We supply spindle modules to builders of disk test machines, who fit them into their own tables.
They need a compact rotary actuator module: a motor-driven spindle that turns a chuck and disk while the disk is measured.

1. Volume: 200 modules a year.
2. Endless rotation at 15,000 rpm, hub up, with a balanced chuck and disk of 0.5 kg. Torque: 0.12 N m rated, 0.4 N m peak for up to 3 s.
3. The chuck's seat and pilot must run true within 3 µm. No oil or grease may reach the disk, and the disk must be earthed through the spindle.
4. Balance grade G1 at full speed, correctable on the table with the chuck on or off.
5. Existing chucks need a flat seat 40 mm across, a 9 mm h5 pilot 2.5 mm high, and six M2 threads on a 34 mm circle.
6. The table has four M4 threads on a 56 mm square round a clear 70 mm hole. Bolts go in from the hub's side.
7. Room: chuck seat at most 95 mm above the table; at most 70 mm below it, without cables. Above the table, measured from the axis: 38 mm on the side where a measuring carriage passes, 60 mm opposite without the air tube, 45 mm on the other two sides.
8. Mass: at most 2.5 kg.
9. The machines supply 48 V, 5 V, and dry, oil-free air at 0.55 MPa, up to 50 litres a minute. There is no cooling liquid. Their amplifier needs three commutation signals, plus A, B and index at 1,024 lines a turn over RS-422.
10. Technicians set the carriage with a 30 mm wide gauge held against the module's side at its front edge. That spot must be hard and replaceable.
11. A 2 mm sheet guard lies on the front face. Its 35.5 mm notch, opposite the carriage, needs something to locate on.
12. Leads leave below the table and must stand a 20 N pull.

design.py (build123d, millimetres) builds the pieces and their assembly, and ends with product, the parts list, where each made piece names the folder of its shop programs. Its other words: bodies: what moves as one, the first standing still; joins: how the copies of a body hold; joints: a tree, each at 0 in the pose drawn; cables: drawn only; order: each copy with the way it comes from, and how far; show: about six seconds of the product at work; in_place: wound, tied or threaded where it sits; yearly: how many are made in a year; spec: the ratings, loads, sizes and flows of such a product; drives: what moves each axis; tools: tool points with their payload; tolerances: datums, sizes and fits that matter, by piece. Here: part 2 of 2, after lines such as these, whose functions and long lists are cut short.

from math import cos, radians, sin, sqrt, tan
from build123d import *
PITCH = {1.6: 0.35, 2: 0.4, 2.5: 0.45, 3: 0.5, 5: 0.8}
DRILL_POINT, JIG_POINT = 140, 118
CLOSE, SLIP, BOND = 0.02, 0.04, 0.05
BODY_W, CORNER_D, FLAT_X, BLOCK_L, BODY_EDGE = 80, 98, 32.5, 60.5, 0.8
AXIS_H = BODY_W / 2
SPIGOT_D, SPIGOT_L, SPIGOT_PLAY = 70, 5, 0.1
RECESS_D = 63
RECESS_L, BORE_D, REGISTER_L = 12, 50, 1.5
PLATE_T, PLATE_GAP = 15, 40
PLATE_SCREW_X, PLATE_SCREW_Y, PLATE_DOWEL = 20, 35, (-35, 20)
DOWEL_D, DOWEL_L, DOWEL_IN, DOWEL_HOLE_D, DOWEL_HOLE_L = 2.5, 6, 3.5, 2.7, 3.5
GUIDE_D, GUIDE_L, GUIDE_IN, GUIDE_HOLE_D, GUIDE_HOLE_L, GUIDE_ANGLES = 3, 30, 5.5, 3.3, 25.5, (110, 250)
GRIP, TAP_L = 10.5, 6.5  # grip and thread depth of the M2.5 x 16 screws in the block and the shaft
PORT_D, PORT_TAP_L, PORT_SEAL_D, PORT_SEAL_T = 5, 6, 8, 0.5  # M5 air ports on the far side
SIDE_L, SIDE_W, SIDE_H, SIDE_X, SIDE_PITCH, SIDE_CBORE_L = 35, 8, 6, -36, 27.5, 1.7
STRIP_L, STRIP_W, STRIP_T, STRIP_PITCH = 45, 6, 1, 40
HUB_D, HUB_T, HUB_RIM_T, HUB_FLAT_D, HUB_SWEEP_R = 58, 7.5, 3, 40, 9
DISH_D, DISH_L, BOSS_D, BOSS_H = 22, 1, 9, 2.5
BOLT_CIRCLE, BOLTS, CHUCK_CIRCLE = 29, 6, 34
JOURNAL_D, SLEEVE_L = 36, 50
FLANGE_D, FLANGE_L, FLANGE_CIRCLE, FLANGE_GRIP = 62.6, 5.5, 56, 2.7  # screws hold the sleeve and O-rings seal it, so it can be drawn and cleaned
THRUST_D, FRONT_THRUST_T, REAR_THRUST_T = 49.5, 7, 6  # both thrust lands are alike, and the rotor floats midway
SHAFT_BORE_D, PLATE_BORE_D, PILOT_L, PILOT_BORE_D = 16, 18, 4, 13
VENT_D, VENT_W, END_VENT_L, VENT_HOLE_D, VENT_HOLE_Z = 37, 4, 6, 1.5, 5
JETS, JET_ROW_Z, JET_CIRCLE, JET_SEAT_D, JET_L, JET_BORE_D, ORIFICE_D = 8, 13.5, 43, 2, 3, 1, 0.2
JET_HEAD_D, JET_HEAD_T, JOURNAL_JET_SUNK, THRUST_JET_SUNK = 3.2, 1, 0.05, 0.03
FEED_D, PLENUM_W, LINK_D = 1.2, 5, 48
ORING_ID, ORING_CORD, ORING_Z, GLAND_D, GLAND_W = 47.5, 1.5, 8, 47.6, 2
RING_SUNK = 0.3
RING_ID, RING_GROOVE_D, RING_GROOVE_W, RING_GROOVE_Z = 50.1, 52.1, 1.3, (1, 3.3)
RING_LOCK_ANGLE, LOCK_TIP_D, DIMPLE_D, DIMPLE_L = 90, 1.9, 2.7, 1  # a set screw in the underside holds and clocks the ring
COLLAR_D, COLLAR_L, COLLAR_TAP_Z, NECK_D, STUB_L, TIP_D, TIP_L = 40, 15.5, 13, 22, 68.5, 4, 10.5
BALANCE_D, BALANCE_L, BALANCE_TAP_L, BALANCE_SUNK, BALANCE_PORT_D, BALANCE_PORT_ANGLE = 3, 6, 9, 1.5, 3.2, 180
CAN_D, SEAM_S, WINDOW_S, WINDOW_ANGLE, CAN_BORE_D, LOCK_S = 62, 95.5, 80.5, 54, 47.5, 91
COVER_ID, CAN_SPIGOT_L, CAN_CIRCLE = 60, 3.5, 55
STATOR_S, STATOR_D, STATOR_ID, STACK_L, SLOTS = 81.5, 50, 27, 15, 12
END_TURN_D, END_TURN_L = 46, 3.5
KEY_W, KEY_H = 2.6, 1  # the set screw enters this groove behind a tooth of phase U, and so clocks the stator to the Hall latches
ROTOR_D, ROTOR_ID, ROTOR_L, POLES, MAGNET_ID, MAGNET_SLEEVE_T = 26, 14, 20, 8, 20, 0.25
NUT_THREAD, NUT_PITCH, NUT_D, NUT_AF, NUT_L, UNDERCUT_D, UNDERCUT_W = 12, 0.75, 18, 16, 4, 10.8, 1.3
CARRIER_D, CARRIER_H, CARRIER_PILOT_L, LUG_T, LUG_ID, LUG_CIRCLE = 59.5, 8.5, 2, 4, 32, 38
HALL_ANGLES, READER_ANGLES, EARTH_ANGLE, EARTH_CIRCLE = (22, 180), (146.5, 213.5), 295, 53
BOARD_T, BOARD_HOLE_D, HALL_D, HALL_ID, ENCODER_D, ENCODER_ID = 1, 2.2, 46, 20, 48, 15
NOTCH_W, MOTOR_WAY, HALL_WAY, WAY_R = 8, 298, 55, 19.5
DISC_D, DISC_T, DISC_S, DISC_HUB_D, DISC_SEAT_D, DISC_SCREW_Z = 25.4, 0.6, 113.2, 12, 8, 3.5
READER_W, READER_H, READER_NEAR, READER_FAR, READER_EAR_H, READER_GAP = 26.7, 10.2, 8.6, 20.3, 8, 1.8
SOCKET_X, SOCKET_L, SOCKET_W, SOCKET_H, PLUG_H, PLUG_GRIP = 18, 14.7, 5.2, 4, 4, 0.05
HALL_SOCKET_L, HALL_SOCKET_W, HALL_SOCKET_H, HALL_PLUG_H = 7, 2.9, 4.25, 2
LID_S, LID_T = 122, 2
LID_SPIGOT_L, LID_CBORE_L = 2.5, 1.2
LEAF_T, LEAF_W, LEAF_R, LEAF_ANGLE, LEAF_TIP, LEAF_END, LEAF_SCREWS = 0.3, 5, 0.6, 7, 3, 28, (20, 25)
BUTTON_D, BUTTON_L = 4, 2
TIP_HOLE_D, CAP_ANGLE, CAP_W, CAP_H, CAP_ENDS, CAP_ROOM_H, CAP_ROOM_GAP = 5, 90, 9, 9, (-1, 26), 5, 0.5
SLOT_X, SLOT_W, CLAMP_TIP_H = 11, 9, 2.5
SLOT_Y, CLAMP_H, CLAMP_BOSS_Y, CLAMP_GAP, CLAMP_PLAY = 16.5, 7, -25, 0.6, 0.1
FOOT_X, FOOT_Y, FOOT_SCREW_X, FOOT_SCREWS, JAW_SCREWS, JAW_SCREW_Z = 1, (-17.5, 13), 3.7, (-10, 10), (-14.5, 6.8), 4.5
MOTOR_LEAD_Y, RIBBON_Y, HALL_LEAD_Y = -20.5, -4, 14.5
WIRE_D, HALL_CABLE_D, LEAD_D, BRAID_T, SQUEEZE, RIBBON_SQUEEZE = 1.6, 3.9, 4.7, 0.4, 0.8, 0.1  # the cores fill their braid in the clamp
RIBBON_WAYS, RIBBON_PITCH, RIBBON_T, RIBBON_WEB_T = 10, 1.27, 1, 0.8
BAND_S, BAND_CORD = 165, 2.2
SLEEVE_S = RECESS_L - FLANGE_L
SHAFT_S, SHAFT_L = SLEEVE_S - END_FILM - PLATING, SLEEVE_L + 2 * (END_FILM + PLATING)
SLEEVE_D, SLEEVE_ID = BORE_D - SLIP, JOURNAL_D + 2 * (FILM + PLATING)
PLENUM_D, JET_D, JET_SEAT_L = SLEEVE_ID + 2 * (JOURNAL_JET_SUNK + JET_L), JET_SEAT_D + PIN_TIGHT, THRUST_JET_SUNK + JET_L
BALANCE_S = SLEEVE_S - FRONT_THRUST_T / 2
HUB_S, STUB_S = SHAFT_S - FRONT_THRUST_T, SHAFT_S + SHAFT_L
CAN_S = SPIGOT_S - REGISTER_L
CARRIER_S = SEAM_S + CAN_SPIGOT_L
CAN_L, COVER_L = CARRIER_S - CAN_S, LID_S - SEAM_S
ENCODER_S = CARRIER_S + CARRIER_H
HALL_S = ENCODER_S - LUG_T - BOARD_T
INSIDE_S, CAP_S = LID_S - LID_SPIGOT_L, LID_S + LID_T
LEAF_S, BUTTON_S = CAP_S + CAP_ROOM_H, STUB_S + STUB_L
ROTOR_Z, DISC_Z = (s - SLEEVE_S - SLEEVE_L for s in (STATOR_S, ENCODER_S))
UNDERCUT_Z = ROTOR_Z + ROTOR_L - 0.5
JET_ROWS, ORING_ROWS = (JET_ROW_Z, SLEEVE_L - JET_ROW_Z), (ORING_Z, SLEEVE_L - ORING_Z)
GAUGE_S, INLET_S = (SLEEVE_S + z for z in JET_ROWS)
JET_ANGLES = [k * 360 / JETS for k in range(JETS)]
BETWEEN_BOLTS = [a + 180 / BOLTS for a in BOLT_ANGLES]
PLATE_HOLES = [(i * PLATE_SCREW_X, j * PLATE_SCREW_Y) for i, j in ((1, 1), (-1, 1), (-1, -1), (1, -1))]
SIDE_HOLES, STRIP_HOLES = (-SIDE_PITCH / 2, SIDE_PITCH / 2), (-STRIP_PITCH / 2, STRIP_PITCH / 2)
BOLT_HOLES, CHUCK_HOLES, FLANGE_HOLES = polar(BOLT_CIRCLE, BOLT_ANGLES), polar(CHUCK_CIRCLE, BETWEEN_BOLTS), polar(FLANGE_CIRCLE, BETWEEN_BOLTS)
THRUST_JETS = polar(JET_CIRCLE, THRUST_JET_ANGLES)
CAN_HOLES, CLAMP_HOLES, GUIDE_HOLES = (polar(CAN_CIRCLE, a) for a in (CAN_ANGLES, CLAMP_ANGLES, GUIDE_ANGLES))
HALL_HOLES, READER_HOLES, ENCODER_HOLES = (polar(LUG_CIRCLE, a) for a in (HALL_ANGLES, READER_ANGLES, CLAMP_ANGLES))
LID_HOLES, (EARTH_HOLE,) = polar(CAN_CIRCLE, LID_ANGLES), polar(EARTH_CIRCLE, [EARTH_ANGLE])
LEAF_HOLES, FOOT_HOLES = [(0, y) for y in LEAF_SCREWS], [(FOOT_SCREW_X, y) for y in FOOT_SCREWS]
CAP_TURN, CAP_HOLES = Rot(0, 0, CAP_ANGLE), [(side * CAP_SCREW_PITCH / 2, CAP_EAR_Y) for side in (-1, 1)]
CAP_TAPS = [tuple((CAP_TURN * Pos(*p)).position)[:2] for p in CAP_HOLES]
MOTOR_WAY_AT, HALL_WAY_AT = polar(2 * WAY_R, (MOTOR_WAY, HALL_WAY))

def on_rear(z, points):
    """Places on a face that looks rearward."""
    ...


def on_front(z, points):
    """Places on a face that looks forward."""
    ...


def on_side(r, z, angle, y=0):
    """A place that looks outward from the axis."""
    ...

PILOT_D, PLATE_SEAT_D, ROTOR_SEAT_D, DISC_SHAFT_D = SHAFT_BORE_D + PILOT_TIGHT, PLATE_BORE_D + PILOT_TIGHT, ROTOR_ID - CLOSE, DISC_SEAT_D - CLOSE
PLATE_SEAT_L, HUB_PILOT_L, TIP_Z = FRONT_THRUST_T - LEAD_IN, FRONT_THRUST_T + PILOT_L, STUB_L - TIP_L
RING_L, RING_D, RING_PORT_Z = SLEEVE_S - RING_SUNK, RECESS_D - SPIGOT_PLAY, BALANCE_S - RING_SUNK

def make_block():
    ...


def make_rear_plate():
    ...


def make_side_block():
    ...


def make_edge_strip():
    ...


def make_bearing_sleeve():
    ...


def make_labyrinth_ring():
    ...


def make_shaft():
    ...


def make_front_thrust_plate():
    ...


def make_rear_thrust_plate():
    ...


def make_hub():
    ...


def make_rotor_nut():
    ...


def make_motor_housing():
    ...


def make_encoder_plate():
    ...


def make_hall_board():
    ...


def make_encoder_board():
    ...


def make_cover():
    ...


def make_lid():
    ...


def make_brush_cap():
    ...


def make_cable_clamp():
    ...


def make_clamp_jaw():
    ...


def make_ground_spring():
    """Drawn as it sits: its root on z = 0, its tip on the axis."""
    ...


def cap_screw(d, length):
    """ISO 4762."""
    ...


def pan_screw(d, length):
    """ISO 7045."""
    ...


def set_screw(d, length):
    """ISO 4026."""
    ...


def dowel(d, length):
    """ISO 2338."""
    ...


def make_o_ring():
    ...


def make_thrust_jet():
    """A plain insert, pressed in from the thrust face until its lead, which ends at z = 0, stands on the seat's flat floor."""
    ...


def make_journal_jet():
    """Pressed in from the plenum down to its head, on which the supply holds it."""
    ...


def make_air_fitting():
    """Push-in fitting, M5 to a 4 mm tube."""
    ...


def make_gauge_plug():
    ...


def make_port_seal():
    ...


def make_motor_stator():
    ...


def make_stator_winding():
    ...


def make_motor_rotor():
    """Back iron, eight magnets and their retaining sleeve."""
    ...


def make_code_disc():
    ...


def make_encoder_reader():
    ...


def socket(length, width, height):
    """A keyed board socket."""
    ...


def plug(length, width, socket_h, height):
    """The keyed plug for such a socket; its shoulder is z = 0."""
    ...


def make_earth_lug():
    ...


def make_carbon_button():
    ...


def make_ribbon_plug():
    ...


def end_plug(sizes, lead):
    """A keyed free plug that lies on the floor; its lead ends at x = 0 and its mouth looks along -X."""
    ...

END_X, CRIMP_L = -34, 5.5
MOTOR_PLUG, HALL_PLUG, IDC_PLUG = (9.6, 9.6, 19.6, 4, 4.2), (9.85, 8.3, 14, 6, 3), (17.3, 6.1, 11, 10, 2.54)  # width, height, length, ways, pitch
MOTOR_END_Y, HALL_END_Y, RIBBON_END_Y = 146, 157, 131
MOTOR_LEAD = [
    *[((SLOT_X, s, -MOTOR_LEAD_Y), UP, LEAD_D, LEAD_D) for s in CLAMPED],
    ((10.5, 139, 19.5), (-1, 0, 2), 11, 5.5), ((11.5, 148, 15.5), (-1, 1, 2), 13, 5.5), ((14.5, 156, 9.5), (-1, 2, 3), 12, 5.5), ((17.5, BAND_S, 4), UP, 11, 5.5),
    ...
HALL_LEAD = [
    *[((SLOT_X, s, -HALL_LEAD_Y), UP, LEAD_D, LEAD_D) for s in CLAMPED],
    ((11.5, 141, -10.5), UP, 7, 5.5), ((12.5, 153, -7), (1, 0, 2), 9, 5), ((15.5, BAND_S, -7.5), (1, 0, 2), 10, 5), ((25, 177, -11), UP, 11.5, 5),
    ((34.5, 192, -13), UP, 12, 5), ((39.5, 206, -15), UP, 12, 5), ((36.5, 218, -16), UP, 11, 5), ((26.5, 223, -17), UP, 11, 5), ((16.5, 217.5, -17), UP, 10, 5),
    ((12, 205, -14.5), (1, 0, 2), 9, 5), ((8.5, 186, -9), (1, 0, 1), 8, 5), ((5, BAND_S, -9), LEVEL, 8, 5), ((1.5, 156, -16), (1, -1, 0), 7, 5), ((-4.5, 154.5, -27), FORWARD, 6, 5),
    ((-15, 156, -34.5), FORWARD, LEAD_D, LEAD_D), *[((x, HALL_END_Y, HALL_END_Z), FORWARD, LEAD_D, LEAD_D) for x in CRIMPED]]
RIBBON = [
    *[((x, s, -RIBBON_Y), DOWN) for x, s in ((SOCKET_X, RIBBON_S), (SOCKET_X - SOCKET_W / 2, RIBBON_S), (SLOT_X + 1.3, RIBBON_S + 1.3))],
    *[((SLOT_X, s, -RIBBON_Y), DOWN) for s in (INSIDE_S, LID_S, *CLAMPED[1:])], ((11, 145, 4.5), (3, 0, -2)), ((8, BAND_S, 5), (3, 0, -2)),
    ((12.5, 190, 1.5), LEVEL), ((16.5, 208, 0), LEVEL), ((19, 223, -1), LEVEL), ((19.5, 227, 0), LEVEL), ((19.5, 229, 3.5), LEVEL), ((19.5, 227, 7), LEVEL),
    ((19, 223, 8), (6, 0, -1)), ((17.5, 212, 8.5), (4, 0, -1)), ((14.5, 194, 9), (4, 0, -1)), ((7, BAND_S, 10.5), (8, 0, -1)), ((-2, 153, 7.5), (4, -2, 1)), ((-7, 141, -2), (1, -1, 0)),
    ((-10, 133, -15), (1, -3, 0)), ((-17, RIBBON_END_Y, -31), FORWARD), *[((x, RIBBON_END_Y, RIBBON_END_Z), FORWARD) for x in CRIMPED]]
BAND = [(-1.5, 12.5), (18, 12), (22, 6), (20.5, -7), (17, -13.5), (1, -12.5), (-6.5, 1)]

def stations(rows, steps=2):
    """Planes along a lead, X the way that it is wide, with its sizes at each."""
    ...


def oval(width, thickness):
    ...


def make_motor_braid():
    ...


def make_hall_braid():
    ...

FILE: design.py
def ribbon_section():
    """A rib over each core."""
    with BuildSketch() as section:
        with BuildLine():
            for side in (1, -1):
                Spline([(k * RIBBON_PITCH / 2, side * (RIBBON_T if k % 2 else RIBBON_WEB_T) / 2) for k in range(-RIBBON_WAYS, RIBBON_WAYS + 1)], tangents=[(1, 0), (1, 0)])
                Line([(side * RIBBON_WAYS * RIBBON_PITCH / 2, y) for y in (-RIBBON_WEB_T / 2, RIBBON_WEB_T / 2)])
        make_face()
    return section.sketch


def make_ribbon_cable():
    with BuildPart() as ribbon:
        loft([plane * ribbon_section() for plane, _ in stations(RIBBON, 3)])
    return ribbon.part


def make_rubber_band():
    """Wound twice round the folded leads."""
    with BuildPart() as band:
        with BuildSketch(Plane.XZ):
            with BuildLine():
                FilletPolyline(BAND, radius=4, close=True)
            make_face()
        way = band.pending_faces[0].outer_wire()
        band.pending_faces.clear()
        with BuildSketch(Plane(way @ 0, (0, 1, 0), way % 0)):
            with GridLocations(0.9 * BAND_CORD, 0, 2, 1):
                Ellipse(BAND_CORD / 2, BAND_CORD / 3)
        sweep(path=way)
    return band.part


AXIS = Plane((0, 0, AXIS_H), (1, 0, 0), (0, 1, 0)).location


def at(s, place=Location()):
    """A place in the product, from a station on the axis."""
    return AXIS * Pos(0, 0, s) * place


if __name__ == "__main__":
    journal_jet, thrust_jet, guide_pin, o_ring, port_seal = make_journal_jet(), make_thrust_jet(), dowel(GUIDE_D, GUIDE_L), make_o_ring(), make_port_seal()
    cap8, cap16, cap30, cap40, side_screw = cap_screw(2.5, 8), cap_screw(2.5, 16), cap_screw(2.5, 30), cap_screw(2.5, 40), cap_screw(1.6, 8)
    pan4, pan8, pan12, strip_screw = pan_screw(2, 4), pan_screw(2, 8), pan_screw(2, 12), pan_screw(1.6, 4)
    set3, set4, weight = set_screw(2, 3), set_screw(2.5, 4), set_screw(BALANCE_D, BALANCE_L)
    dimple_r = RING_D / 2 - DIMPLE_L - (DIMPLE_D - LOCK_TIP_D) / 2 / tan(radians(JIG_POINT / 2))
    hall_socket = Pos(*HALL_WAY_AT) * Rot(0, 0, HALL_WAY)
    assembly = Compound(children=[
        at(0) * make_block(),  # Block-1
        at(BLOCK_L) * make_rear_plate(),  # Rear plate-1
        *[at(BLOCK_L, p) * cap16 for p in on_rear(GRIP, PLATE_HOLES)],  # Plate screw
        at(BLOCK_L - DOWEL_IN, Pos(*PLATE_DOWEL)) * dowel(DOWEL_D, DOWEL_L),  # Dowel-1
        *[at(CAN_S - GUIDE_IN, Pos(*p)) * guide_pin for p in GUIDE_HOLES],  # Guide pin
        at(0, Pos(SIDE_X, 0)) * make_side_block(),  # Side block-1
        *[at(0, p) * side_screw for p in on_front(SIDE_CBORE_L - SIDE_H, [(SIDE_X, y) for y in SIDE_HOLES])],  # Side block screw
        at(0, on_side(FLAT_X, STRIP_W / 2, 0)) * make_edge_strip(),  # Edge strip-1
        *[at(0, on_side(FLAT_X + STRIP_T, STRIP_W / 2, 0, y)) * strip_screw for y in STRIP_HOLES],  # Strip screw
        *[at(0, on_side(BODY_W / 2, s, 180)) * port_seal for s in (INLET_S, GAUGE_S)],  # Sealing washer
        at(0, on_side(BODY_W / 2 + PORT_SEAL_T, INLET_S, 180)) * make_air_fitting(),  # Air fitting-1
        at(0, on_side(BODY_W / 2 + PORT_SEAL_T, GAUGE_S, 180)) * make_gauge_plug(),  # Gauge plug-1
        at(SLEEVE_S) * make_bearing_sleeve(),  # Air bearing sleeve-1
        *[at(SLEEVE_S, on_side(PLENUM_D / 2, z, a)) * journal_jet for a in JET_ANGLES for z in JET_ROWS],  # Journal jet
        *[at(SLEEVE_S, p) * thrust_jet for p in on_rear(JET_SEAT_L, THRUST_JETS) + on_front(SLEEVE_L - JET_SEAT_L, THRUST_JETS)],  # Thrust jet
        *[at(SLEEVE_S + z) * o_ring for z in ORING_ROWS],  # O-ring
        *[at(RECESS_L, p) * cap8 for p in on_front(-FLANGE_GRIP, FLANGE_HOLES)],  # Sleeve screw, thread lock
        at(RING_SUNK) * make_labyrinth_ring(),  # Labyrinth ring-1
        at(BALANCE_S, on_side(dimple_r + 4, 0, RING_LOCK_ANGLE)) * set4,  # Ring set screw, thread lock-1
        at(SHAFT_S) * make_shaft(),  # Shaft-1
        at(HUB_S) * make_front_thrust_plate(),  # Front thrust plate-1
        at(HUB_S) * make_hub(),  # Hub-1
        *[at(SHAFT_S, p) * cap16 for p in on_front(-GRIP, BOLT_HOLES)],  # Hub screw, thread lock
        at(STUB_S) * make_rear_thrust_plate(),  # Rear thrust plate-1
        *[at(STUB_S, p) * cap16 for p in on_rear(GRIP, BOLT_HOLES)],  # Thrust plate screw, thread lock
        *[at(HUB_S, on_side(THRUST_D / 2 - BALANCE_SUNK, FRONT_THRUST_T / 2, a)) * weight for a in BETWEEN_BOLTS[::2]],  # Hub balance screw, thread lock
        *[at(STUB_S, on_side(COLLAR_D / 2 - BALANCE_SUNK, COLLAR_TAP_Z, a)) * weight for a in BETWEEN_BOLTS[::2]],  # Collar balance screw, thread lock
        at(STUB_S + ROTOR_Z) * make_motor_rotor(),  # Motor rotor-1
        at(STUB_S + ROTOR_Z + ROTOR_L) * make_rotor_nut(),  # Rotor nut-1
        at(CAN_S) * make_motor_housing(),  # Motor housing-1
        *[at(CARRIER_S, Pos(*p)) * cap40 for p in CAN_HOLES],  # Housing screw
        at(STATOR_S) * make_motor_stator(),  # Motor stator-1
        at(STATOR_S) * make_stator_winding(),  # Stator winding-1
        at(LOCK_S, on_side((STATOR_D - BOND) / 2 - KEY_H + 4, 0, 0)) * set4,  # Stator set screw, thread lock-1
        at(CARRIER_S) * make_encoder_plate(),  # Encoder plate-1
        *[at(ENCODER_S, Pos(*p)) * cap16 for p in CLAMP_HOLES],  # Timing screw
        at(HALL_S) * make_hall_board(),  # Hall board-1
        *[at(HALL_S, p) * pan4 for p in on_front(0, HALL_HOLES)],  # Hall board screw
        at(HALL_S + BOARD_T, hall_socket) * socket(HALL_SOCKET_L, HALL_SOCKET_W, HALL_SOCKET_H),  # Hall socket-1
        at(HALL_S + BOARD_T + HALL_SOCKET_H, hall_socket) * plug(HALL_SOCKET_L, HALL_SOCKET_W, HALL_SOCKET_H, HALL_PLUG_H),  # Hall plug-1
        at(ENCODER_S) * make_encoder_board(),  # Encoder board-1
        *[at(ENCODER_S + BOARD_T, Pos(*p)) * pan4 for p in ENCODER_HOLES],  # Encoder board screw
        at(ENCODER_S + BOARD_T, Pos(SOCKET_X, RIBBON_Y)) * socket(SOCKET_L, SOCKET_W, SOCKET_H),  # Ribbon socket-1
        at(ENCODER_S + BOARD_T + SOCKET_H, Pos(SOCKET_X, RIBBON_Y)) * make_ribbon_plug(),  # Ribbon plug-1
        at(STUB_S + DISC_Z) * make_code_disc(),  # Encoder disc-1
        at(STUB_S + DISC_Z, on_side(DISC_SHAFT_D / 2 + 3, DISC_SCREW_Z, 270)) * set3,  # Disc set screw, thread lock-1
        at(ENCODER_S + BOARD_T) * make_encoder_reader(),  # Encoder reader-1
        *[at(ENCODER_S + BOARD_T + READER_EAR_H, Pos(*p)) * pan12 for p in READER_HOLES],  # Reader screw
        at(ENCODER_S, Pos(*EARTH_HOLE) * Rot(0, 0, EARTH_ANGLE - 90)) * make_earth_lug(),  # Earth lug-1
        at(ENCODER_S + 0.5, Pos(*EARTH_HOLE)) * pan4,  # Earth screw-1
        at(SEAM_S) * make_cover(),  # Cover-1
        at(LID_S) * make_lid(),  # Lid-1
        *[at(LID_S, p) * cap30 for p in on_rear(LID_T - LID_CBORE_L, LID_HOLES)],  # Lid screw
        at(CAP_S, CAP_TURN) * make_brush_cap(),  # Brush cap-1
        *[at(CAP_S, p) * pan12 for p in on_rear(CAP_H, CAP_TAPS)],  # Brush cap screw
        at(LEAF_S, CAP_TURN) * make_ground_spring(),  # Ground spring-1
        *[at(LEAF_S, CAP_TURN * p) * pan4 for p in on_front(-LEAF_T, LEAF_HOLES)],  # Spring screw
        at(BUTTON_S) * make_carbon_button(),  # Carbon button-1
        at(LID_S) * make_cable_clamp(),  # Cable clamp-1
        *[at(LID_S, p) * pan8 for p in on_rear(CLAMP_H, FOOT_HOLES)],  # Clamp screw, thread lock
        at(LID_S) * make_clamp_jaw(),  # Clamp jaw-1
        *[at(LID_S, on_side(SLOT_X + (SLOT_W - CLAMP_PLAY) / 2, JAW_SCREW_Z, 0, y)) * pan12 for y in JAW_SCREWS],  # Jaw screw
        Pos(0, 0, AXIS_H) * make_motor_braid(),  # Motor lead braid-1
        Pos(0, 0, AXIS_H) * make_hall_braid(),  # Hall lead braid-1
        Pos(0, 0, AXIS_H) * make_ribbon_cable(),  # Ribbon cable-1
        Pos(0, BAND_S, AXIS_H) * make_rubber_band(),  # Rubber band-1
        Pos(END_X, MOTOR_END_Y, 0) * end_plug(MOTOR_PLUG, oval(LEAD_D, LEAD_D)),  # Motor lead plug-1
        Pos(END_X, HALL_END_Y, 0) * end_plug(HALL_PLUG, oval(LEAD_D, LEAD_D)),  # Hall lead plug-1
        Pos(END_X, RIBBON_END_Y, 0) * end_plug(IDC_PLUG, ribbon_section()),  # Encoder lead plug-1
    ])


def copies(name, count, first=1):
    return [f"{name}-{k}" for k in range(first, first + count)]


def spot(s, x, y):
    """A point of the product from a station and a place in the pieces' frame."""
    return [x, s, AXIS_H - y]


def run(rows, across=0, through=0):
    """The way of one core along a lead."""
    return [["frame", list(p.from_local_coords((across, through, 0)) + Vector(0, 0, AXIS_H)), list(p.z_dir)] for p, _ in stations(rows)]


FRONT, REAR, RIGHT, LEFT, ABOVE = [0, -1, 0], [0, 1, 0], [1, 0, 0], [-1, 0, 0], [0, 0, 1]


def outward(angle):
    return [cos(radians(angle)), 0, -sin(radians(angle))]


def put(names, way, travel):
    return {"put": [names] if isinstance(names, str) else names, "from": way, "travel": travel}


def made(folder, material, finish, **more):
    return {"folder": folder, "material": material, "finish": finish, **more}


def thread(male, d, pitch, start, end):
    return {"male": male, "d": d, "pitch": pitch, "from": start, "to": end}


def fit(d, z, size, **more):
    """A diameter about the axis."""
    return {"at": [d / 2 * cos(radians(GAUGE_ANGLE)), d / 2 * sin(radians(GAUGE_ANGLE)), z], "size": size, **more}


def on_face(d, z):
    return fit(d, z, None)["at"]


def lapped(d, z, **more):
    """A face that bounds a thrust film, or seats a piece that does."""
    return {"at": on_face(d, z), "place": END_BAND, "flatness": FLATNESS, "ra": 0.1, **more}


def flange_seat(z, run_out):
    """One of the two faces on which the sleeve is screwed down. The screws pull any unevenness here through to the front thrust face and the bore."""
    return {"at": on_face(FLANGE_CIRCLE, z), "place": SEAT_BAND, "flatness": SEAT_FLATNESS, "run_out": run_out, "ra": 0.4}


def bought(name, material, finish, grams, **more):
    return {"bought": name, "material": material, "finish": finish, "grams": grams, **more}


ALUMINIUM, NICKEL, STEEL, BLACK = "aluminium 6061-T6", "nickel", "stainless steel", "black anodised"
PORT_THREAD = [thread(True, PORT_D, PITCH[PORT_D], [0, 0, 0], [0, 0, -4])]
MOTOR = "frameless brushless motor kit 50 x 15, 12 slots, 8 poles, 48 V, 5 A rated, 15 A peak, with locating groove"
RIBBON_CORE_D, GENERAL, GAUGE_ANGLE = 0.4, "ISO 2768-fH", 100
FILM_BAND, END_BAND, FLATNESS, RUN_OUT = [-0.003, 0.003], 0.004, 0.001, 0.002
GROUND_TRUE, TURNED_TRUE = 0.008, 0.025
SEAT_BAND, SEAT_FLATNESS, SEAT_RUN_OUT = 0.05, 0.002, 0.005
CORES = [(i * WIRE_D / 2, j * WIRE_D / 2) for i, j in ((-1, -1), (-1, 1), (1, 1), (1, -1))]
EARTH_BARREL = (Pos(*EARTH_HOLE) * Rot(0, 0, EARTH_ANGLE - 90) * Pos(-4.2, 0)).position

product = {
    "name": "Direct-drive air-bearing spindle (rotary actuator module)",
    "yearly": 200,
    "pieces": {
        "Block": made("block", ALUMINIUM, NICKEL),
        "Rear plate": made("rear_plate", ALUMINIUM, NICKEL),
        "Side block": made("side_block", ALUMINIUM, NICKEL),
        "Edge strip": made("edge_strip", "stainless steel 420", STEEL),  # hardened, as the carriage gauge is held against it
        "Air bearing sleeve": made("bearing_sleeve", "stainless steel 420", NICKEL),
        "Labyrinth ring": made("labyrinth_ring", ALUMINIUM, BLACK),
        "Shaft": made("shaft", "stainless steel 420", STEEL),
        "Front thrust plate": made("front_thrust_plate", "stainless steel 420", STEEL),
        "Rear thrust plate": made("rear_thrust_plate", "stainless steel 420", STEEL, threads=[thread(True, NUT_THREAD, NUT_PITCH, [0, 0, DISC_Z], [0, 0, UNDERCUT_Z + UNDERCUT_W])]),
        "Hub": made("hub", "stainless steel 303", STEEL),
        "Rotor nut": made("rotor_nut", "stainless steel 303", STEEL, threads=[thread(False, NUT_THREAD, NUT_PITCH, [0, 0, 0], [0, 0, NUT_L])]),
        "Motor housing": made("motor_housing", ALUMINIUM, NICKEL),
        "Encoder plate": made("encoder_plate", ALUMINIUM, "aluminium"),
        "Hall board": made("hall_board", "FR4", "green plastic"),
        "Encoder board": made("encoder_board", "FR4", "green plastic"),
        "Cover": made("cover", ALUMINIUM, NICKEL),
        "Lid": made("lid", ALUMINIUM, NICKEL),
        "Brush cap": made("brush_cap", ALUMINIUM, NICKEL),
        "Cable clamp": made("cable_clamp", ALUMINIUM, BLACK),
        "Clamp jaw": made("clamp_jaw", ALUMINIUM, BLACK),
        "Ground spring": made("ground_spring", "phosphor bronze", "bronze", flexible=True),
        # A jet is a sapphire orifice set in brass, drawn as one solid
        "Journal jet": bought(f"press-in jewel orifice insert {JET_SEAT_D} x {JET_L} with head, {ORIFICE_D} bore", "brass", "brass", 0.1),
        "Thrust jet": bought(f"press-in jewel orifice insert {JET_SEAT_D} x {JET_L}, {ORIFICE_D} bore", "brass", "brass", 0.06),
        "O-ring": {"bought": f"ORING {ORING_ID}x{ORING_CORD}", "material": "rubber FKM"},
        "Air fitting": bought("push-in air fitting M5 for 4 mm tube", "brass", NICKEL, 4, threads=PORT_THREAD),
        "Gauge plug": bought("blanking plug M5", "brass", NICKEL, 1.5, threads=PORT_THREAD),
        "Sealing washer": bought("copper sealing washer 5 x 8 x 0.5", "copper", "copper", 0.1),
        # Stator and winding come as one varnished part; the rotor is steel with NdFeB magnets in a sleeve
        "Motor stator": bought(MOTOR, "electrical steel M270-35A", "steel", 95),
        "Stator winding": bought(MOTOR, "copper", "#1c2230 plastic", 70),
        "Motor rotor": bought(MOTOR, "steel", "steel", 56),
        "Encoder disc": bought("optical encoder disc 25.4, 1024 lines with index, on a hub with 8 bore", "aluminium", "aluminium", 2,
                               threads=[thread(False, 2, PITCH[2], [0, -DISC_HUB_D / 2, DISC_SCREW_Z], [0, -DISC_SEAT_D / 2, DISC_SCREW_Z])]),
        "Encoder reader": bought("optical encoder reader module, three channels, 5 V 55 mA, 300 kHz", "PC", "black plastic", 4),
        # Sockets and plugs are drawn as their housings, without contacts, legs and latches
        "Hall socket": bought("JST SH 5-way board socket", "PA6", "#e8e0c8 plastic", 0.1),
        "Hall plug": bought("JST SH 5-way plug", "PA6", "white plastic", 0.1),
        "Ribbon socket": bought("Micro-MaTch 10-way board socket", "PBT-GF30", "red plastic", 0.4),
        "Ribbon plug": bought("Micro-MaTch 10-way ribbon plug", "PBT-GF30", "red plastic", 0.5),
        "Earth lug": bought("ring terminal M2 with upright barrel", "copper", "tin", 0.3),
        "Carbon button": bought(f"silver-graphite contact button {BUTTON_D} x {BUTTON_L} with a solderable back", "graphite", "#303030 plastic", 0.1),
        "Motor lead braid": bought("braided polyester cable sleeve, 4 to 13", "fabric", "black fabric", 3),
        "Hall lead braid": bought("braided polyester cable sleeve, 4 to 13", "fabric", "black fabric", 3),
        "Ribbon cable": bought("ribbon cable, 10-way, 1.27 pitch, 28 AWG", "PVC", "#ccd6ee plastic", 6, flexible=True),
        "Rubber band": bought("rubber band", "rubber NR", "#e0a898 plastic", 0.5),
        "Motor lead plug": bought("Mini-Fit Plus HCS plug, 4-way, 4.2 pitch, 13 A", "PA6", "black plastic", 3),
        "Hall lead plug": bought("Micro-Fit plug, 6-way, 3.0 pitch", "PA6", "black plastic", 2),
        "Encoder lead plug": bought("keyed IDC plug, 10-way, 2.54 pitch", "PBT-GF30", "grey plastic", 2),
        "Dowel": {"bought": f"ISO2338 {DOWEL_D}x{DOWEL_L}"},
        "Guide pin": {"bought": f"ISO2338 {GUIDE_D}x{GUIDE_L}"},
        **{name: {"bought": size, "finish": STEEL} for size, names in {
            "ISO4762 M2.5x8": ("Sleeve screw, thread lock",),
            "ISO4762 M2.5x16": ("Plate screw", "Hub screw, thread lock", "Thrust plate screw, thread lock", "Timing screw"),
            "ISO4762 M2.5x30": ("Lid screw",),
            "ISO4762 M2.5x40": ("Housing screw",),
            "ISO4762 M1.6x8": ("Side block screw",),
            "ISO7045 M1.6x4": ("Strip screw",),
            "ISO7045 M2x4": ("Hall board screw", "Encoder board screw", "Earth screw", "Spring screw"),
            "ISO7045 M2x8": ("Clamp screw, thread lock",),
            "ISO7045 M2x12": ("Reader screw", "Jaw screw", "Brush cap screw"),
            f"ISO4026 M{BALANCE_D}x{BALANCE_L}": ("Hub balance screw, thread lock", "Collar balance screw, thread lock"),
            "ISO4026 M2x3": ("Disc set screw, thread lock",),
            "ISO4026 M2.5x4": ("Stator set screw, thread lock", "Ring set screw, thread lock")}.items() for name in names},
    },
    "bodies": {
        "frame": ["Block-1"],
        "rotor": ["Shaft-1", "Front thrust plate-1", "Rear thrust plate-1", "Hub-1", "Motor rotor-1", "Rotor nut-1", "Encoder disc-1", "Disc set screw, thread lock-1",
                  *copies("Hub screw, thread lock", BOLTS), *copies("Thrust plate screw, thread lock", BOLTS), *copies("Hub balance screw, thread lock", 3), *copies("Collar balance screw, thread lock", 3)],
    },
    "joins": [
        *[[jet, "Air bearing sleeve-1", "press"] for jet in copies("Journal jet", 2 * JETS) + copies("Thrust jet", 2 * JETS)],
        *[[pin, "Block-1", "press"] for pin in ("Dowel-1", *copies("Guide pin", 2))],
        ["Hub-1", "Front thrust plate-1", "press"], ["Hub-1", "Shaft-1", "press"], ["Rear thrust plate-1", "Shaft-1", "press"],
        ["Motor rotor-1", "Rear thrust plate-1", "glue"], ["Motor stator-1", "Motor housing-1", "glue"],
        ["Rotor nut-1", "Rear thrust plate-1", "glue"],  # screwed on, with thread lock as the only glue
        *[[screw, plate, "glue"] for name, plate in (("Hub", "Front thrust plate-1"), ("Collar", "Rear thrust plate-1"))
          for screw in copies(f"{name} balance screw, thread lock", 3)],  # wicking thread lock, put on once the rotor is trimmed
        ["Hall socket-1", "Hall board-1", "solder"], ["Ribbon socket-1", "Encoder board-1", "solder"], ["Encoder reader-1", "Encoder board-1", "solder"],
        ["Carbon button-1", "Ground spring-1", "solder"],
        ["Hall plug-1", "Hall socket-1", "press"], ["Ribbon plug-1", "Ribbon socket-1", "press"],  # plugged in and pulled out by hand, held by friction
        ["Ribbon plug-1", "Ribbon cable-1", "crimp"], ["Encoder lead plug-1", "Ribbon cable-1", "crimp"],  # pressed on, so that the contacts cut through the insulation
        ["Motor lead plug-1", "Motor lead braid-1", "crimp"], ["Hall lead plug-1", "Hall lead braid-1", "crimp"],  # the contacts are crimped on the cores; the braid only ends at the plug
        ["Rubber band-1", "Motor lead braid-1", "tie"],  # no knot: it is stretched round all three leads
    ],
    # Endless. The air films carry the rotor, so it may turn only with the air on; the motor has no bearings of its own
    "joints": [{"name": "spindle", "type": "hinge", "on": "frame", "moves": "rotor", "at": spot(SLEEVE_S + SLEEVE_L / 2, 0, 0), "axis": FRONT}],
    # No gearing and no brake: 0.027 N m for each ampere; the amplifier brakes electrically
    "drives": [{"joint": "spindle", "by": ["Motor stator-1", "Motor rotor-1"], "rated": 0.135, "peak": 0.4, "speed": 90000, "brake": False}],
    # The payload is a balanced chuck with its disk, centred on the boss and screwed to the hub's six M2 holes
    "tools": [{"on": "Hub-1", "at": spot(HUB_S - HUB_T, 0, 0), "payload_kg": 0.5}],
    # Supply, from the host's amplifier, which also holds the stop circuit and the air pressure interlock:
    #   48 V, 5 A rated and 15 A for at most 3 s: three phases in the motor lead to the winding, with earth to the lug on the encoder plate
    #   5 V, 20 mA: Hall lead to the Hall board; three open-drain latches with pull-ups go back to the amplifier's commutation inputs
    #   5 V, 200 mA: ribbon to the encoder board and its reader; A, B and index go back as RS-422 pairs
    #   Air, 0.55 MPa, up to 43 litres a minute, dry and oil-free: to the M5 fitting; the gauge port is plugged until the host's pressure switch is fitted
    "cables": [
        *[{"d": WIRE_D, "finish": "black plastic", "through": [["frame", spot(STATOR_S + STACK_L + END_TURN_L, MOTOR_WAY_AT[0] - j, MOTOR_WAY_AT[1] - i), REAR], *run(MOTOR_LEAD, i, j)]} for i, j in CORES[:3]],
        {"d": WIRE_D, "finish": "green plastic", "through": [["frame", spot(ENCODER_S + 4, EARTH_BARREL.X, EARTH_BARREL.Y), REAR], *run(MOTOR_LEAD, *CORES[3])]},
        {"d": HALL_CABLE_D, "finish": "black plastic", "through": [["frame", spot(HALL_S + BOARD_T + HALL_SOCKET_H + HALL_PLUG_H, *HALL_WAY_AT), REAR], *run(HALL_LEAD)]},  # five cores in a shield, drawn as one
        *[{"d": RIBBON_CORE_D, "finish": "#ccd6ee plastic", "through": run(RIBBON, (k - (RIBBON_WAYS - 1) / 2) * RIBBON_PITCH)} for k in range(RIBBON_WAYS)],
    ],
    "order": [
        put("Block-1", ABOVE, 100),
        {"group": "bearing", "steps": [
            {"put": ["Air bearing sleeve-1"]},
            *[put(copies("Journal jet", 2, 2 * k + 1), outward(a), 15) for k, a in enumerate(JET_ANGLES)],
            put(copies("Thrust jet", JETS), FRONT, 10),
            put(copies("Thrust jet", JETS, JETS + 1), REAR, 10),
            put("O-ring-1", REAR, 50),
            put("O-ring-2", REAR, 20)]},
        put("@bearing", FRONT, 70),
        put(copies("Sleeve screw, thread lock", BOLTS), FRONT, 25),
        put("Labyrinth ring-1", FRONT, 20),
        put("Ring set screw, thread lock-1", outward(RING_LOCK_ANGLE), 15),
        put(copies("Sealing washer", 2), LEFT, 10),
        put(["Air fitting-1", "Gauge plug-1"], LEFT, 15),
        put(["Dowel-1", *copies("Guide pin", 2)], REAR, 15),
        {"group": "shaft", "steps": [
            {"put": ["Shaft-1"]},
            put("Rear thrust plate-1", REAR, 15),
            put(copies("Thrust plate screw, thread lock", BOLTS), REAR, 65),
            # Balancing decides the number, length and depth of the balance screws, and which holes they take
            *[put(screw, outward(a), 15) for screw, a in zip(copies("Collar balance screw, thread lock", 3), BETWEEN_BOLTS[::2])],
            put("Motor rotor-1", REAR, 55),
            put("Rotor nut-1", REAR, 35)]},
        put("@shaft", REAR, 95),
        {"group": "hub", "steps": [
            {"put": ["Hub-1"]},
            put("Front thrust plate-1", REAR, 20),
            *[put(screw, outward(a), 15) for screw, a in zip(copies("Hub balance screw, thread lock", 3), BETWEEN_BOLTS[::2])]]},
        # The screws catch before the pilot does, and draw it in crosswise with the air on.
        put("@hub", FRONT, 20),
        put(copies("Hub screw, thread lock", BOLTS), FRONT, 30),
        put("Rear plate-1", REAR, 70),
        put(copies("Plate screw", 4), REAR, 30),
        {"group": "motor", "steps": [
            {"put": ["Motor housing-1"]},
            put(["Motor stator-1", "Stator winding-1"], REAR, 35),
            put("Stator set screw, thread lock-1", RIGHT, 15)]},
        put("@motor", REAR, 70),
        put(copies("Housing screw", 4), REAR, 60),
        {"group": "Hall sensors", "steps": [{"put": ["Hall board-1"]}, put("Hall socket-1", REAR, 10)]},
        {"group": "encoder plate", "steps": [{"put": ["Encoder plate-1"]}, put("@Hall sensors", FRONT, 20), put(copies("Hall board screw", 2), FRONT, 15)]},
        put("@encoder plate", REAR, 35),
        put(copies("Timing screw", 2), REAR, 30),
        {"group": "line driver", "steps": [{"put": ["Encoder board-1"]}, put("Ribbon socket-1", REAR, 10)]},
        put("@line driver", REAR, 25),
        put(copies("Encoder board screw", 2), REAR, 15),
        put("Encoder disc-1", REAR, 25),
        put("Disc set screw, thread lock-1", ABOVE, 40),
        put("Encoder reader-1", LEFT, 35),
        put(copies("Reader screw", 2), REAR, 20),
        put("Earth lug-1", REAR, 15),
        put("Earth screw-1", REAR, 15),
        # Both plugs, the earth lug and the stator come with their leads already on
        put(["Hall plug-1", "Ribbon plug-1"], REAR, 20),
        put("Cover-1", REAR, 35),
        put("Lid-1", REAR, 20),
        put(copies("Lid screw", 2), REAR, 30),
        {"group": "brush", "steps": [
            {"put": ["Brush cap-1"]},
            {"group": "ground contact", "steps": [{"put": ["Ground spring-1"]}, put("Carbon button-1", FRONT, 10)]},
            put("@ground contact", FRONT, 10),
            put(copies("Spring screw", 2), FRONT, 15)]},
        put("@brush", REAR, 15),
        put(copies("Brush cap screw", 2), REAR, 20),
        put("Cable clamp-1", REAR, 15),
        put(copies("Clamp screw, thread lock", 2), REAR, 15),
        put("Clamp jaw-1", REAR, 15),
        # The leads are in place before this: the cover slides over them, and they are laid into the lid's open slot
        *[{"put": [lead], "in_place": "threaded"} for lead in ("Motor lead braid-1", "Hall lead braid-1", "Ribbon cable-1")],
        put(copies("Jaw screw", 2), RIGHT, 30),
        put(["Motor lead plug-1", "Hall lead plug-1", "Encoder lead plug-1"], LEFT, 20),
        put("Side block-1", FRONT, 20),
        put(copies("Side block screw", 2), FRONT, 20),
        put("Edge strip-1", RIGHT, 10),
        put(copies("Strip screw", 2), RIGHT, 15),
        {"put": ["Rubber band-1"], "in_place": "wound"},
    ],
    "show": [{"move": {"spindle": 60}, "seconds": 0.8}, {"move": {"spindle": -60}, "seconds": 1}, {"move": {"spindle": 360}, "seconds": 1.4},
             {"move": {"spindle": 1440}, "seconds": 2, "steady": True}, {"move": {"spindle": 1800}, "seconds": 1.2}],
    "tolerances": {
        "Shaft": {"general": GENERAL, "datums": [on_face(BOLT_CIRCLE, 0), on_face(JOURNAL_D, SHAFT_L / 4)], "features": [
            fit(JOURNAL_D, SHAFT_L / 4, FILM_BAND, roundness=FLATNESS, ra=0.1), fit(SHAFT_BORE_D, SHAFT_L / 4, FILM_BAND, position=GROUND_TRUE),
            lapped(BOLT_CIRCLE, 0, run_out=FLATNESS), lapped(BOLT_CIRCLE, SHAFT_L, run_out=FLATNESS)]},
        "Air bearing sleeve": {"general": GENERAL, "datums": [on_face(JET_CIRCLE, 0), on_face(SLEEVE_ID, ORING_Z)], "features": [
            *[fit(SLEEVE_ID, z, FILM_BAND, roundness=FLATNESS, ra=0.2) for z in ORING_ROWS], *[lapped(JET_CIRCLE, z, run_out=RUN_OUT) for z in (0, SLEEVE_L)], flange_seat(FLANGE_L, RUN_OUT),
            *[fit(SLEEVE_D, z, "h7", position=TURNED_TRUE) for z in (END_VENT_L, SLEEVE_L - END_VENT_L)], *[fit(PLENUM_D, z, "js8", position=TURNED_TRUE) for z in JET_ROWS],
            *[{"at": [x + (FEED_D + JET_D) / 4, y, z], "place": 0.02} for x, y in THRUST_JETS for z in (JET_SEAT_L, SLEEVE_L - JET_SEAT_L)]]},

        "Front thrust plate": {"general": GENERAL, "datums": [on_face(JET_CIRCLE, FRONT_THRUST_T), on_face(PLATE_BORE_D, FRONT_THRUST_T / 2)], "features": [
            fit(PLATE_BORE_D, FRONT_THRUST_T / 2, FILM_BAND), lapped(JET_CIRCLE, FRONT_THRUST_T), lapped(JET_CIRCLE, 0, run_out=RUN_OUT)]},
        "Rear thrust plate": {"general": GENERAL, "datums": [on_face(JET_CIRCLE, 0), on_face(PILOT_D, -PILOT_L / 2)], "features": [
            fit(PILOT_D, -PILOT_L / 2, FILM_BAND), lapped(JET_CIRCLE, 0, run_out=RUN_OUT),
            fit(ROTOR_SEAT_D, ROTOR_Z + ROTOR_L / 2, "h5", position=GROUND_TRUE), fit(DISC_SHAFT_D, DISC_Z + DISC_SCREW_Z, "h5", position=GROUND_TRUE)]},
        "Hub": {"general": GENERAL, "datums": [on_face(JET_CIRCLE, 0), on_face(PILOT_D, HUB_PILOT_L - PILOT_L / 2)], "features": [
            fit(PILOT_D, HUB_PILOT_L - PILOT_L / 2, FILM_BAND), fit(PLATE_SEAT_D, PLATE_SEAT_L / 2, FILM_BAND, position=GROUND_TRUE), lapped(JET_CIRCLE, 0),
            fit(BOSS_D, -HUB_T - BOSS_H / 2, "h5", position=GROUND_TRUE, run_out=RUN_OUT), {"at": on_face(HUB_FLAT_D - 2, -HUB_T), "place": 0.01, "run_out": RUN_OUT, "ra": 0.2}]},
        # On the aluminium pieces, the nickel is masked at these fits and faces. The block's flange seat is lapped last
        "Block": {"general": GENERAL, "datums": [on_face(FLANGE_CIRCLE, RECESS_L), on_face(BORE_D, BLOCK_L / 2)], "features": [
            flange_seat(RECESS_L, SEAT_RUN_OUT),
            fit(BORE_D, BLOCK_L / 2, "H7"), fit(CAN_D, CAN_S + REGISTER_L / 2, "H7"), fit(RECESS_D, RECESS_L / 2, "H7"), fit(SPIGOT_D - SPIGOT_PLAY, BLOCK_L + SPIGOT_L / 2, "h9")]},
        "Motor housing": {"general": GENERAL, "features": [
            fit(STATOR_D, CAN_L - CARRIER_PILOT_L, "H7"), fit(CAN_D - SLIP, REGISTER_L, "h7"), fit(COVER_ID - SPIGOT_PLAY, CAN_L - CAN_SPIGOT_L / 2, "h8")]},
        "Rear plate": {"general": GENERAL, "features": [fit(SPIGOT_D, PLATE_T / 2, "H8")]},
        "Cover": {"general": GENERAL, "features": [fit(COVER_ID, COVER_L / 2, "H9")]},
        "Lid": {"general": GENERAL, "features": [fit(COVER_ID - SPIGOT_PLAY, -LID_SPIGOT_L / 2, "h8")]},
        "Labyrinth ring": {"general": GENERAL, "features": [fit(RING_D, RING_L / 2, "h7"), fit(RING_ID, RING_L - 1, "H9")]},
        "Encoder plate": {"general": GENERAL, "features": [fit(STATOR_D - SPIGOT_PLAY, -CARRIER_PILOT_L / 2, "h8")]},
    },
    "spec": {
        "grams": 2150,
        "volts": 48,
        "watts": 240,
        "rpm": 15000,
        "flows": [{"of": "air", "bar": 5.5, "in": spot(INLET_S, -BODY_W / 2 - 10, 0), "out": spot(GAUGE_S, PLENUM_D / 2 - JET_HEAD_T, 0), "bore": 0.9}],
    },
}
